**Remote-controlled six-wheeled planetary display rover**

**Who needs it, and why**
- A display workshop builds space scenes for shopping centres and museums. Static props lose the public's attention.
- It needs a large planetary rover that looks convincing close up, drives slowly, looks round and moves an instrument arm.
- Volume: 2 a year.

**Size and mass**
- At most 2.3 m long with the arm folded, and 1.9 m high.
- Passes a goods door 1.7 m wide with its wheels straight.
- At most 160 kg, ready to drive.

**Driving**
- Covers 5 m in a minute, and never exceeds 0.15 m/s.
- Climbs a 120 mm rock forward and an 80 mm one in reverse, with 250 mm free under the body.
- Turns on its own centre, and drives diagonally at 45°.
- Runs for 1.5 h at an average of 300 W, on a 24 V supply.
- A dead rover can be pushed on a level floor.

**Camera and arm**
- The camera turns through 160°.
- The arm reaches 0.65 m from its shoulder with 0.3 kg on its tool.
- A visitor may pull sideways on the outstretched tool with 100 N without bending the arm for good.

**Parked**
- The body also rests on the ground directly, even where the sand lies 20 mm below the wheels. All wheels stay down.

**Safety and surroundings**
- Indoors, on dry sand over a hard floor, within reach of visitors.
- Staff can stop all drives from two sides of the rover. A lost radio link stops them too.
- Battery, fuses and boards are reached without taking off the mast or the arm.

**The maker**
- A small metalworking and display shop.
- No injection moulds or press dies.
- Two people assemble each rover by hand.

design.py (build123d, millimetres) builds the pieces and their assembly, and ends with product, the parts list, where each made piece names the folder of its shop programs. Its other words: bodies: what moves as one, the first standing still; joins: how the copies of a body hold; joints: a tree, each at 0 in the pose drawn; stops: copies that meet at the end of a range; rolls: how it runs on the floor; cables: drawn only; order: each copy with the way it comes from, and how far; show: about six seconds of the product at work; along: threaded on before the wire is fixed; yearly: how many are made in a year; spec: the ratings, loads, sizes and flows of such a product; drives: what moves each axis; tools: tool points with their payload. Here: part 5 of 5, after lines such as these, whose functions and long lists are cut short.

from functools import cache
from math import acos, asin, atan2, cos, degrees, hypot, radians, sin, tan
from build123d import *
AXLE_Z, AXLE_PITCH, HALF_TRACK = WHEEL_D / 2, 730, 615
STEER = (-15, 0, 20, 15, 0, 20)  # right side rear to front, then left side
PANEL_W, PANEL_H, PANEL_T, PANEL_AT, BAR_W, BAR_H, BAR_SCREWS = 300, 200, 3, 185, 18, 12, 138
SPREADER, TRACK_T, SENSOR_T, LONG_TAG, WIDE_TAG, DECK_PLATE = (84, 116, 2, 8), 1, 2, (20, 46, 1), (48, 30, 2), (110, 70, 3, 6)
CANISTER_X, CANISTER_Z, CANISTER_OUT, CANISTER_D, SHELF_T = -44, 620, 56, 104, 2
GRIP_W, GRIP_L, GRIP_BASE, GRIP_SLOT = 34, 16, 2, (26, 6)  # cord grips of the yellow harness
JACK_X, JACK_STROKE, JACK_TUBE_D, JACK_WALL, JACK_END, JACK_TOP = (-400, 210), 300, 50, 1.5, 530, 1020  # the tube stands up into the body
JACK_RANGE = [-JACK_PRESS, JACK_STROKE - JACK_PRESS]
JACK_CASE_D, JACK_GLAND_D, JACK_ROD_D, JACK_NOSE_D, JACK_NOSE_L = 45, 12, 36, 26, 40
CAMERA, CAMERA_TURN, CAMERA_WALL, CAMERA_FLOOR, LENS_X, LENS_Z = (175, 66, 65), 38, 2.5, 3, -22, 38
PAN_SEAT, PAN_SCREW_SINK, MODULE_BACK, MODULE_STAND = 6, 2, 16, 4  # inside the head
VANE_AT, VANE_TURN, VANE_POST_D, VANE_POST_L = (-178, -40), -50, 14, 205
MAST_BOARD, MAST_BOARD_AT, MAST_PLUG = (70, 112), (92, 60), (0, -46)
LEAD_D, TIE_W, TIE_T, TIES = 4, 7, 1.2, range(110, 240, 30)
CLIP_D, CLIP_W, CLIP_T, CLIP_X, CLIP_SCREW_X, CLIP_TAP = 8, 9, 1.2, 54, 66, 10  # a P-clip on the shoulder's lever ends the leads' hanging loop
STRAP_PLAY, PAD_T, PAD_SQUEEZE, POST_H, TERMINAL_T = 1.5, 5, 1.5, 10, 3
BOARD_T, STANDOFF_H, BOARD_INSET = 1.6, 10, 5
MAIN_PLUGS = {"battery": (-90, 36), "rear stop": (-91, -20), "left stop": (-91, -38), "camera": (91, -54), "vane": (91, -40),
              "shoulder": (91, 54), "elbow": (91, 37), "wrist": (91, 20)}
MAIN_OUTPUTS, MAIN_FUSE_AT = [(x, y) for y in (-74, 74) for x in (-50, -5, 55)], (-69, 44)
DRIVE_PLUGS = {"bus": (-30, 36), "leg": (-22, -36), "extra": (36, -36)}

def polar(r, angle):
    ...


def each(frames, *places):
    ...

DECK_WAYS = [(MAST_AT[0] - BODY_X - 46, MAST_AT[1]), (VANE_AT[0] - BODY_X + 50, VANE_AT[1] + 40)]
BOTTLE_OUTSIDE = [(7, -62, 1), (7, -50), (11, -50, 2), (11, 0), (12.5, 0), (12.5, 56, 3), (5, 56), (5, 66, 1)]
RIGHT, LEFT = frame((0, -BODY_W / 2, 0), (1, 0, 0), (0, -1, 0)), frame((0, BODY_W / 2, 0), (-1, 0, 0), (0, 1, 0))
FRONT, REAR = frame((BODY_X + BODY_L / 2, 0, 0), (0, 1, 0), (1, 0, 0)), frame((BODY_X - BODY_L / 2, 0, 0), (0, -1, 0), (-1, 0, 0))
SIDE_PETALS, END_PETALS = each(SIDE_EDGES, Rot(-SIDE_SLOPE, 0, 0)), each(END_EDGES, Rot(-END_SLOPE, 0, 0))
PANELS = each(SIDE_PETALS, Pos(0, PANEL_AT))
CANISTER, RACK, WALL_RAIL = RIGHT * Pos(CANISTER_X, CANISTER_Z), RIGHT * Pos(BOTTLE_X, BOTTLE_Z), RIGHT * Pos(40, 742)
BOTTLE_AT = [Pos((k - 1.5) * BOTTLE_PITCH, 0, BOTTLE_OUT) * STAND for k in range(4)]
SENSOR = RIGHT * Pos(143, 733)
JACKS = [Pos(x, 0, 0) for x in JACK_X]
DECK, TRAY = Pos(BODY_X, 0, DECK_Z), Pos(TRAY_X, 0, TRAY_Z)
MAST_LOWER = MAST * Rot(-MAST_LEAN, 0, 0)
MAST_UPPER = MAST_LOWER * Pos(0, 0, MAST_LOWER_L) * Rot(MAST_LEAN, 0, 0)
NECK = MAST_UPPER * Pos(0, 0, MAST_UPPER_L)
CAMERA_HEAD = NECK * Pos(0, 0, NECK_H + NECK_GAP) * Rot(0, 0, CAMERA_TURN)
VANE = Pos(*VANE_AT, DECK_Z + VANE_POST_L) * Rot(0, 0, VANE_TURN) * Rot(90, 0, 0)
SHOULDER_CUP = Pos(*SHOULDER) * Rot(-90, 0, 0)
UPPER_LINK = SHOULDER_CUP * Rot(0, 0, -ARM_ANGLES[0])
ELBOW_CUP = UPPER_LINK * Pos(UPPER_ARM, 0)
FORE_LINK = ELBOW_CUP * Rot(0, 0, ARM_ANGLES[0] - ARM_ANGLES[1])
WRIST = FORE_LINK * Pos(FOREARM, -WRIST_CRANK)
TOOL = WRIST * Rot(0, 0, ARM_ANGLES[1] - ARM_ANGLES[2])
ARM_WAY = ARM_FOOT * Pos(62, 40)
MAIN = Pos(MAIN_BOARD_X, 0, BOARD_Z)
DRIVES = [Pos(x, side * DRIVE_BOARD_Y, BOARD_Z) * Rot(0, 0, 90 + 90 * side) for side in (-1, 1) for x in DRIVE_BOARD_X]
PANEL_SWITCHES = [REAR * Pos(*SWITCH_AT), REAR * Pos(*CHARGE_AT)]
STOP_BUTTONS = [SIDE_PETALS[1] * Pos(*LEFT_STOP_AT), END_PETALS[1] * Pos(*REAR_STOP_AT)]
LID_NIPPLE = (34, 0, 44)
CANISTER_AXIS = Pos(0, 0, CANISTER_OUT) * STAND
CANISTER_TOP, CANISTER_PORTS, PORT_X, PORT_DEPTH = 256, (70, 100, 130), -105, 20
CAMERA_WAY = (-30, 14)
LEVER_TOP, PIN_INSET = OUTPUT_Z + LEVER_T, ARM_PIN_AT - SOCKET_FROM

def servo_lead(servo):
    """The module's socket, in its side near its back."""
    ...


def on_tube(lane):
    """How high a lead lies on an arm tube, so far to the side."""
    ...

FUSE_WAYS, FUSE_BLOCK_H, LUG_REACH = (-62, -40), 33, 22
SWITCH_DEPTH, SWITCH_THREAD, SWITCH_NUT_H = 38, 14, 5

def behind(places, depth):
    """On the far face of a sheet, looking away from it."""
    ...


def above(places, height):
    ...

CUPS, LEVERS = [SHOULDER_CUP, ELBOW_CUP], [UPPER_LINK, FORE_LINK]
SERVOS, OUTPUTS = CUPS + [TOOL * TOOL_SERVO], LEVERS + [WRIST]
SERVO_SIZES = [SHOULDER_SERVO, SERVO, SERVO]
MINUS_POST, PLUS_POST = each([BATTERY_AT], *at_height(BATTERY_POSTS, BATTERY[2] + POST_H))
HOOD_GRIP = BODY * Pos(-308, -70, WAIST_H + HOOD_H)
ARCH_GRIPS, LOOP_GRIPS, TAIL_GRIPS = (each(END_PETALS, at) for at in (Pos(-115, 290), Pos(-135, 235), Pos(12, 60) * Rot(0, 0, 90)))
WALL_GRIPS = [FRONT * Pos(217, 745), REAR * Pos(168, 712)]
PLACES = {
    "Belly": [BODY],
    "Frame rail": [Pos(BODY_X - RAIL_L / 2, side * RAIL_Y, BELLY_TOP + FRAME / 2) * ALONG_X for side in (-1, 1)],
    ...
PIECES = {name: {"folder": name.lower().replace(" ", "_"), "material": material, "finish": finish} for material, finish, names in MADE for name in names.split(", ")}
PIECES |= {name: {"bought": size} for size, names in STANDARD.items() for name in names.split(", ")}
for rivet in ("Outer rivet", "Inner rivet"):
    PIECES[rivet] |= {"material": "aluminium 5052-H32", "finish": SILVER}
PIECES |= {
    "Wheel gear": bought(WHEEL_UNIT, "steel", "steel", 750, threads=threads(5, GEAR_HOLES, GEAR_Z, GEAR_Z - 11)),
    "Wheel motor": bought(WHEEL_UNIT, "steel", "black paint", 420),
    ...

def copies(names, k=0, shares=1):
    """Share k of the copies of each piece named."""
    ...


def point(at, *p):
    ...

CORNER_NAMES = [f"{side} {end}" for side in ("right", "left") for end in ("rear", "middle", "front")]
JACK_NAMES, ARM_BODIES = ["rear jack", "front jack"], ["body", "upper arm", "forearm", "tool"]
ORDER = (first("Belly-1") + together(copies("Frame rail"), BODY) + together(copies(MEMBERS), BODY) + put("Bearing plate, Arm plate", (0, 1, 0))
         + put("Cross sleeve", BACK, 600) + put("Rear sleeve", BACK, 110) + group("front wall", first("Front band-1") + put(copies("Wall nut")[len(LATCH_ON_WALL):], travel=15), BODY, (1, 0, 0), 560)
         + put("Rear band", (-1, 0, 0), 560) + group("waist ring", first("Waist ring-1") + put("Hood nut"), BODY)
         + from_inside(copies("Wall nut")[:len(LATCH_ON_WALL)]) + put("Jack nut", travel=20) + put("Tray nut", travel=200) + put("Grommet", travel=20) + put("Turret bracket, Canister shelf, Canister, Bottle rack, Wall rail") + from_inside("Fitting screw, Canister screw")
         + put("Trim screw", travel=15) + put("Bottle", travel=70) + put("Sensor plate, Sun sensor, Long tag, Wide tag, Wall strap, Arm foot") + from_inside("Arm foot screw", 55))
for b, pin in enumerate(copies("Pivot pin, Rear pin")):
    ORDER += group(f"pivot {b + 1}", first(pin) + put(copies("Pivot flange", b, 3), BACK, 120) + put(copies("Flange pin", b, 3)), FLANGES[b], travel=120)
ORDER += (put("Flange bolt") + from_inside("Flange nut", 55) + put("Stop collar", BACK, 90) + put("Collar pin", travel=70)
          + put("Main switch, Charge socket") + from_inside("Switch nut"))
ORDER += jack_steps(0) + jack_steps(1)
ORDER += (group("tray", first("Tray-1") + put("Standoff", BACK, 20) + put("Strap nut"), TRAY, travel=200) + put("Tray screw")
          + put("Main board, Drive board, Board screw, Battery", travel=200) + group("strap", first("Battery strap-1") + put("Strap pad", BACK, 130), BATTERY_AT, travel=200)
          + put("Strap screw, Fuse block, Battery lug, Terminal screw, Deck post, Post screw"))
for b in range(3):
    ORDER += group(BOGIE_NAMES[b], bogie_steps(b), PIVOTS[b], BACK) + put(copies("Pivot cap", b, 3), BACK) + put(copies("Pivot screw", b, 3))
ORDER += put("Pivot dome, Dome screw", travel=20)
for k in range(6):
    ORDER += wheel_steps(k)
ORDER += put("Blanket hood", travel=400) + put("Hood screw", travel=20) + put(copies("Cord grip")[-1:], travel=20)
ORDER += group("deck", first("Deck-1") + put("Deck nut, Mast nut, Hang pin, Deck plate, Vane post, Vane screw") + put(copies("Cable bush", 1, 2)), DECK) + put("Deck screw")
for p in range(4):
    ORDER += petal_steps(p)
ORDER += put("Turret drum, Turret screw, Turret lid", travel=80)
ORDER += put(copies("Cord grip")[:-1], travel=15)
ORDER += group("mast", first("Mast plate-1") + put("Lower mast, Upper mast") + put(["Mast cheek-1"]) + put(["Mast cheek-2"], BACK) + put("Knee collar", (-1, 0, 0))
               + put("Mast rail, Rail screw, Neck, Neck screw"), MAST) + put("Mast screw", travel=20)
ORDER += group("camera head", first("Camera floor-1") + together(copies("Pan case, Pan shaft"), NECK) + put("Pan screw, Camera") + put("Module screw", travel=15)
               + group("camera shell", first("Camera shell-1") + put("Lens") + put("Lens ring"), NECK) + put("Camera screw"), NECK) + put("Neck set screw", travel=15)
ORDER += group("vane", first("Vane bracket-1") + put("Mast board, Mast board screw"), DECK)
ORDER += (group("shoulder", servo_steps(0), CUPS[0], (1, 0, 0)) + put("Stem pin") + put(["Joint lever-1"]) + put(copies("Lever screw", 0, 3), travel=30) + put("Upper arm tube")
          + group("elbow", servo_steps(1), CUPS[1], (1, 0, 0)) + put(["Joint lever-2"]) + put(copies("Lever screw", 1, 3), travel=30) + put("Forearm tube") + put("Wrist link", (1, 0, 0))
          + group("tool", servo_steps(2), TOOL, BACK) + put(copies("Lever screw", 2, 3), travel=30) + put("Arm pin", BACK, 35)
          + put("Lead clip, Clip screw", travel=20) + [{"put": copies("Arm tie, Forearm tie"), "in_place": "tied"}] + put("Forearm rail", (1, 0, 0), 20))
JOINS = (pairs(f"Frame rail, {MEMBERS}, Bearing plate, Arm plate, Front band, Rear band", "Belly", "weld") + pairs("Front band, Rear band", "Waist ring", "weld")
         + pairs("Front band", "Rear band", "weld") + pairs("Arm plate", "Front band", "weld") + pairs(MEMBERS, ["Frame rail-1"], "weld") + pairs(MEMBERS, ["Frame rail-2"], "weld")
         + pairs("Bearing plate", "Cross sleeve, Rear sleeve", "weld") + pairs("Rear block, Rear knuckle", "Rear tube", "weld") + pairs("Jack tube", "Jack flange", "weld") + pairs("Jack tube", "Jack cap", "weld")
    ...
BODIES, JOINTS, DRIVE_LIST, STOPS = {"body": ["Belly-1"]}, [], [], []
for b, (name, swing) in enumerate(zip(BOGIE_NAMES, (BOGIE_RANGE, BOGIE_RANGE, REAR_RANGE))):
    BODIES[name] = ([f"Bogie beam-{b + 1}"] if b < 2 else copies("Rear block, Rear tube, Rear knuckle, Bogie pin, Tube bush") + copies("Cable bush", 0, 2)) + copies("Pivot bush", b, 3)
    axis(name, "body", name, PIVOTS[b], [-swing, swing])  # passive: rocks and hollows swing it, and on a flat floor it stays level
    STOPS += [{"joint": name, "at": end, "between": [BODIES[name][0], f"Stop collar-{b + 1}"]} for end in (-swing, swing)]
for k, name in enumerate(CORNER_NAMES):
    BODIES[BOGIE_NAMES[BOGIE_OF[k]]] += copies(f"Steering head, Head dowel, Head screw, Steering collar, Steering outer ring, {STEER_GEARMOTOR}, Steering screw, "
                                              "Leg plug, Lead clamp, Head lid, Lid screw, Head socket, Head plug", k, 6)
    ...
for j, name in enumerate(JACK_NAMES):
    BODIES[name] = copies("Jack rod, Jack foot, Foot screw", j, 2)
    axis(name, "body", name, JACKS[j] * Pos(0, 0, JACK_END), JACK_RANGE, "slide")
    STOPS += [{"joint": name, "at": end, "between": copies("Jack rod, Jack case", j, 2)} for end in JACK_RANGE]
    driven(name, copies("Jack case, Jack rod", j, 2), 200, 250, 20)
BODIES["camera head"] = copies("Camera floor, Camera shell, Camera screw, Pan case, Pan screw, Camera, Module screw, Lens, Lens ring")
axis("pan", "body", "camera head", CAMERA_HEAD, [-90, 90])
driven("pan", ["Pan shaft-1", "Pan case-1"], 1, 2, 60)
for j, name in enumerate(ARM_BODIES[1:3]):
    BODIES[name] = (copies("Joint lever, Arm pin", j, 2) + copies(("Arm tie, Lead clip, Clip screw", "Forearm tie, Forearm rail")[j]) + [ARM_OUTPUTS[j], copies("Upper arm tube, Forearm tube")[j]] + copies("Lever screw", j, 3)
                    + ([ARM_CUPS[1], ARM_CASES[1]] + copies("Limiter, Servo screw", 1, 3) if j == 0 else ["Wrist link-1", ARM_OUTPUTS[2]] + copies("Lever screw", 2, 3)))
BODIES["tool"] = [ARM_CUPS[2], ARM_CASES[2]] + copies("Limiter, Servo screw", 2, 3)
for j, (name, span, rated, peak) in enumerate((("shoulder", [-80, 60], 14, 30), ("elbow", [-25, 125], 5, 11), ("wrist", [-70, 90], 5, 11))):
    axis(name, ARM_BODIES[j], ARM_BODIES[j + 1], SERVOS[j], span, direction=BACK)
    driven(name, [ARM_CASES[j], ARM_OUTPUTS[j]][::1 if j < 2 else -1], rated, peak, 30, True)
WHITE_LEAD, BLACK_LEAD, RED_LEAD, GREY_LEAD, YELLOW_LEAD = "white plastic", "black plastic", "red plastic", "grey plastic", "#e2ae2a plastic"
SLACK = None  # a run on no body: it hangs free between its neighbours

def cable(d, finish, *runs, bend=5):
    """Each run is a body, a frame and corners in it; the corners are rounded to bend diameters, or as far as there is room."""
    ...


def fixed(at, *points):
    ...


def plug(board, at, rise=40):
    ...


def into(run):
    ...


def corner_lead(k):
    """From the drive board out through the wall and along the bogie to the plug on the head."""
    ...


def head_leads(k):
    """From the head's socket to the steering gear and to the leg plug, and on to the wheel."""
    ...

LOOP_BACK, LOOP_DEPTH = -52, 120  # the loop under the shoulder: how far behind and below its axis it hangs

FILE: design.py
CLIP_Z = LEVER_TOP + CLIP_T + CLIP_D / 2


def through_ties(link, lane):
    return ARM_BODIES[link + 1], LEVERS[link], *[(x, -on_tube(lane), lane) for x in (TIES[0] - 16, TIES[0], TIES[-1] + TIE_W, TIES[-1] + TIE_W + 11)]


def arm_lead(j, name):
    """Out of the front wall to the lead hole of servo j: in a hanging loop to the clip beside the shoulder, through the ties, over the elbow, and in a loop under the wrist."""
    lane, socket = LEAD_D * (j - 1.5), SERVOS[j] * servo_lead(SERVO_SIZES[j])
    runs = [plug(MAIN, MAIN_PLUGS[name], 100 + 8 * j), fixed(ARM_WAY, (lane + LEAD_D / 2, 50, -190), (*polar(2.4, 120 * j), -70), (*polar(2.4, 120 * j), -LOOP_BACK - 14 if j else 25))]
    if j:
        runs += [fixed(SHOULDER_CUP, (LOOP_BACK, LOOP_DEPTH, CLIP_Z + lane)), (SLACK, SHOULDER_CUP, (LOOP_BACK + 40, LOOP_DEPTH, CLIP_Z + lane)),
                 (SLACK, UPPER_LINK, *[(CLIP_X, y, CLIP_Z + lane) for y in (LOOP_DEPTH + 10, 2 * CLIP_W)]),
                 ("upper arm", UPPER_LINK, *[(CLIP_X, y, CLIP_Z + lane) for y in (-CLIP_W / 2, -38 - lane)]), through_ties(0, lane)]
    if j == 2:
        runs += [(SLACK, ELBOW_CUP, (-34, -54, lane), (0, -66, lane)), (SLACK, FORE_LINK, (0, -66, lane), (34, -54, 0)), through_ties(1, 0),
                 ("forearm", WRIST, (-55, 48, -22), (80, 48, -26)), (SLACK, WRIST, (80, 90, -30), (80, 130, -34)), (SLACK, socket, (0, 0, 50))]
    return cable(LEAD_D, WHITE_LEAD if j == 2 else YELLOW_LEAD, *runs, (SERVO_BODIES[j], socket, (0, 0, 39), (0, 0, -4)), bend=8)


def mast_lead(start, lane, *inside):
    """Up through the blanket and the deck, along the mast and into the camera head."""
    return cable(4, YELLOW_LEAD, start, fixed(DECK * Pos(*DECK_WAYS[0]), (0, lane, -200), (0, lane, 35)), fixed(MAST_LOWER, (-16, lane, 100), (-16, lane, 200)),
                 fixed(MAST_UPPER, (-34, lane, 0), (-16, lane, 70)), (SLACK, NECK, (-18, lane, -75), (-52, lane + 12, -45)),
                 ("camera head", CAMERA_HEAD * Pos(CAMERA_WAY[0] + lane, CAMERA_WAY[1]), (0, 0, -25), (0, 0, LENS_Z)), ("camera head", CAMERA_HEAD, *inside))


SERVO_BODIES = ["body", "upper arm", "tool"]
MAIN_FUSE, CHARGE_FUSE = each([PLUS_POST], *[Pos(x, 0, FUSE_BLOCK_H) for x in FUSE_WAYS])
MINUS_LUG = MINUS_POST * Pos(LUG_REACH, 0, TERMINAL_T)
SWITCH_BACK, CHARGE_BACK, LEFT_STOP_BACK, REAR_STOP_BACK = behind(PANEL_SWITCHES + STOP_BUTTONS, SWITCH_DEPTH)
CABLES = [lead for k in range(6) for lead in (corner_lead(k), *head_leads(k))]
CABLES += [cable(5, GREY_LEAD, plug(MAIN, at, 62), into(plug(board, DRIVE_PLUGS["bus"], 62))) for at, board in zip(MAIN_OUTPUTS, DRIVES)]
CABLES += [
    cable(5, RED_LEAD, fixed(MAIN_FUSE, (0, 0, 0), (0, 0, 30), (-128, 0, 12)), fixed(SWITCH_BACK, (5, 0, 70), (5, 0, 0))),
    cable(5, RED_LEAD, fixed(SWITCH_BACK, (-5, 0, 0), (-5, 0, 80), (-20, 0, 160), (-20, 0, 470)), into(plug(MAIN * Pos(0, 3.6), MAIN_PLUGS["battery"], 68))),
    cable(5, BLACK_LEAD, fixed(MINUS_LUG, (3, 0, 0), (3, 0, 45)), into(plug(MAIN * Pos(0, -3.6), MAIN_PLUGS["battery"], 170))),
    cable(3, RED_LEAD, fixed(CHARGE_BACK, (4, 0, 0), (4, 0, 70)), fixed(CHARGE_FUSE, (-150, -60, 40), (0, 0, 40), (0, 0, 0))),
    cable(3, BLACK_LEAD, fixed(CHARGE_BACK, (-4, 0, 0), (-4, 0, 70)), fixed(MINUS_LUG, (-212, 0, 35), (-4, 0, 35), (-4, 0, 0))),
    cable(4, GREY_LEAD, fixed(LEFT_STOP_BACK, (0, 0, 0), (0, 0, 60)), into(plug(MAIN, MAIN_PLUGS["left stop"], 230))),
    cable(4, GREY_LEAD, fixed(REAR_STOP_BACK, (0, 0, 0), (0, 0, 40)), into(plug(MAIN, MAIN_PLUGS["rear stop"], 200))),
]
CABLES += [cable(4, BLACK_LEAD, plug(DRIVES[j], DRIVE_PLUGS["extra"], 75), fixed(above(JACKS, JACK_TOP)[j], (inward, -30, 50), (0, 0, 50), (0, 0, JACK_GLAND_D))) for j, inward in enumerate((60, -60))]
CABLES += [arm_lead(j, name) for j, name in enumerate(("shoulder", "elbow", "wrist"))]
CABLES += [
    mast_lead(plug(DRIVES[3], DRIVE_PLUGS["extra"], 150), -2, (-11.5, 5, LENS_Z)),
    mast_lead(plug(MAIN, MAIN_PLUGS["camera"], 150), 2, (LENS_X, MODULE_BACK - CAMERA[1] / 2, LENS_Z)),
    cable(4, WHITE_LEAD, plug(MAIN, MAIN_PLUGS["vane"], 200), fixed(DECK * Pos(*DECK_WAYS[1]), (0, 0, -200), (0, 0, 100)), fixed(VANE * Pos(*MAST_BOARD_AT, 5), (0, -100, 40), (*MAST_PLUG, 40), (*MAST_PLUG, BOARD_T))),
]

# The harness outside: over the right petal and down past the bottles to the canister, and over both end petals.
# Its ends lie in cord grips or are glued into blind sockets, as at the canister
IN_GRIP = GRIP_BASE + GRIP_SLOT[1] / 2
for n, port in enumerate(CANISTER_PORTS):
    gap, hang = 7 * n, (0, 85, 40)[n]
    CABLES += [cable(6, YELLOW_LEAD, fixed(HOOD_GRIP, (gap - 7, 10, IN_GRIP), (gap - 7, -25, IN_GRIP), (gap - 7, -75, 25)),
                     fixed(SIDE_PETALS[0], (-320, 365 - gap, 14), (-185 - 3 * gap, 365 - gap, 14), (-165 - 3 * gap, 230, 14), (-240 - gap, 125, 16), (-232 - gap, 20, 30)),
                     fixed(RIGHT, (-275 - gap, 760, 58), (-320 - gap, 615 - hang, 60), (-215 + gap, 590 - hang, 70 + gap), (-215 + gap, 660, 56), (-190 - gap, CANISTER_Z + port, CANISTER_OUT - 14)),
                     fixed(CANISTER, (PORT_X + PORT_DEPTH, port, CANISTER_OUT - 14)), bend=16)]
for n, bottle in enumerate(each([RACK], *BOTTLE_AT)):
    foot, way_in = (SIDE_PETALS[0].inverse() * bottle).position.X, (-63, -33, -7, 23)[n]
    CABLES += [cable(4, YELLOW_LEAD, fixed(bottle, (0, 0, BOTTLE_OUTSIDE[-1][1]), (0, 0, 125)),
                     fixed(SIDE_PETALS[0], (foot - 85 + 12 * n, 105, 30), (foot - 75 + 5 * n, 150 + 20 * n, 28), (-185, 125 + 26 * n, 30)),
                     fixed(PANELS[0], (-69, way_in, 40), (-69, way_in, PANEL_T + 7)), bend=14)]
for n, (petal, arch) in enumerate(zip(END_PETALS, (80, 0))):
    for gap in (0, 8, 16):
        lane = 8 - gap
        drop = [fixed(REAR, (160 + gap, 790, 32)), fixed(WALL_GRIPS[n], (-lane, 30, IN_GRIP), (-lane, -10, IN_GRIP))] if n else [
            fixed(FRONT, (135 + gap, 560 - 2 * gap, 38), (235 - gap, 560 - 2 * gap, 38)), fixed(WALL_GRIPS[n], (lane, -45, IN_GRIP), (lane, 10, IN_GRIP))]
        CABLES += [cable(6, YELLOW_LEAD, fixed(ARCH_GRIPS[n], (lane, -10, IN_GRIP), (lane, 30, IN_GRIP)),
                         fixed(petal, (-110 - gap, 430 + arch + gap, 18), (50 + gap, 430 + arch + gap, 18), (80 + gap, 300, 18 + gap), (150 + gap, 160, 22), (112 + gap, 45, 25)), *drop, bend=14)]
    CABLES += [cable(6, YELLOW_LEAD, fixed(LOOP_GRIPS[n], (6 - gap, -10, IN_GRIP), (6 - gap, 25, IN_GRIP)),
                     fixed(petal, (-150 - gap, 340, 34), (-70 - gap, 320, 30), (-120 + gap, 190, 18), (-70 + gap, 95, 14)),
                     fixed(TAIL_GRIPS[n], (gap - 6, 45, IN_GRIP), (gap - 6, -10, IN_GRIP)), bend=14) for gap in (0, 12)]
CABLES += [cable(3, WHITE_LEAD, fixed(PANELS[0], (122, 60, PANEL_T + 10), (122, 60, 35), (205, 60, 12), (200, -150, 6)), fixed(SENSOR, (20, 70, 16), (0, 25, 30), (0, 0, 12)), bend=10),
           cable(5, BLACK_LEAD, fixed(CANISTER * CANISTER_AXIS, (0, 0, CANISTER_TOP), (0, 0, CANISTER_TOP + 35), (60, 0, CANISTER_TOP + 35)), fixed(WALL_RAIL, (-14, 80, 45), (0, 20, 40), (0, 20, 16)))]
CABLES += [cable(1.5, BLACK_LEAD, fixed(SENSOR * Rot(0, 0, turn), (18, 0, 4), (40, 6, 9), (reach, -8, SENSOR_T + 1)), bend=20) for turn, reach in ((172, 76), (235, 66), (305, 66))]
CABLES += [cable(4, BLACK_LEAD, fixed(lid, LID_NIPPLE, (LID_NIPPLE[0], 0, 70), (0, -20, 70), (0, -20, 9))) for lid in PLACES["Turret lid"]]
CABLES += [cable(4, YELLOW_LEAD, fixed(VANE, (12, -VANE_POST_L, 0), (12, -110, 0), (32, -40, 9), (30, 60, 9), (0, 175, 4), (47, 180, 0), (47, 138, 0)), bend=6)]

CRAB, SPOT_TURN = 35, round(degrees(atan2(AXLE_PITCH, HALF_TRACK)))


def steered(*angles):
    return {f"{name} steering": angle - posed for name, angle, posed in zip(CORNER_NAMES, angles, STEER)}


product = {
    "name": "Six-wheeled Mars display rover",
    "yearly": 2,
    "pieces": PIECES,
    "bodies": BODIES,
    "joins": JOINS,
    "joints": JOINTS,
    "stops": STOPS,
    "drives": DRIVE_LIST,
    "tools": [{"on": "Tool turret-1", "at": point(TOOL, 50, 0, 0), "payload_kg": 0.3}],
    "cables": CABLES,
    "order": ORDER,
    "rolls": {"along": [1, 0, 0], "wheels": [[f"{name} wheel", *copies("Grouser", k, 6)] for k, name in enumerate(CORNER_NAMES)]},
    "show": [
        {"move": {name: JACK_RANGE[1] for name in JACK_NAMES} | {"pan": 50, "shoulder": 25} | steered(0, 0, 0, 0, 0, 0), "seconds": 1},
        {"move": {"roll": 800, "pan": -60}, "seconds": 2},
        {"move": steered(*[-CRAB] * 6) | {"pan": -10, "elbow": 40}, "seconds": 0.8},
        {"move": steered(-SPOT_TURN, 0, SPOT_TURN, SPOT_TURN, 0, -SPOT_TURN) | {"shoulder": 20, "elbow": 70, "wrist": 50}, "seconds": 1},
        {"move": {name: 0 for name in JACK_NAMES} | {"pan": 52, "shoulder": -78, "elbow": 72, "wrist": -64}, "seconds": 1.4},
    ],
    "spec": {
        "grams": 120000,
        "size": [2070, 1670, 1700],
        "volts": 24,
        "watts": 300,
        "run_hours": 1.5,
        "loads": [{"joint": "right front wheel", "newton_metres": 30}, {"joint": "right front steering", "newton_metres": 70},
                  {"joint": "right bogie", "newton_metres": 220}, {"joint": "rear bogie", "newton_metres": 220}, {"joint": "shoulder", "newton_metres": 30},
                  {"on": "Tool turret-1", "newtons": 100, "way": [0, 1, 0]}],
    },
}
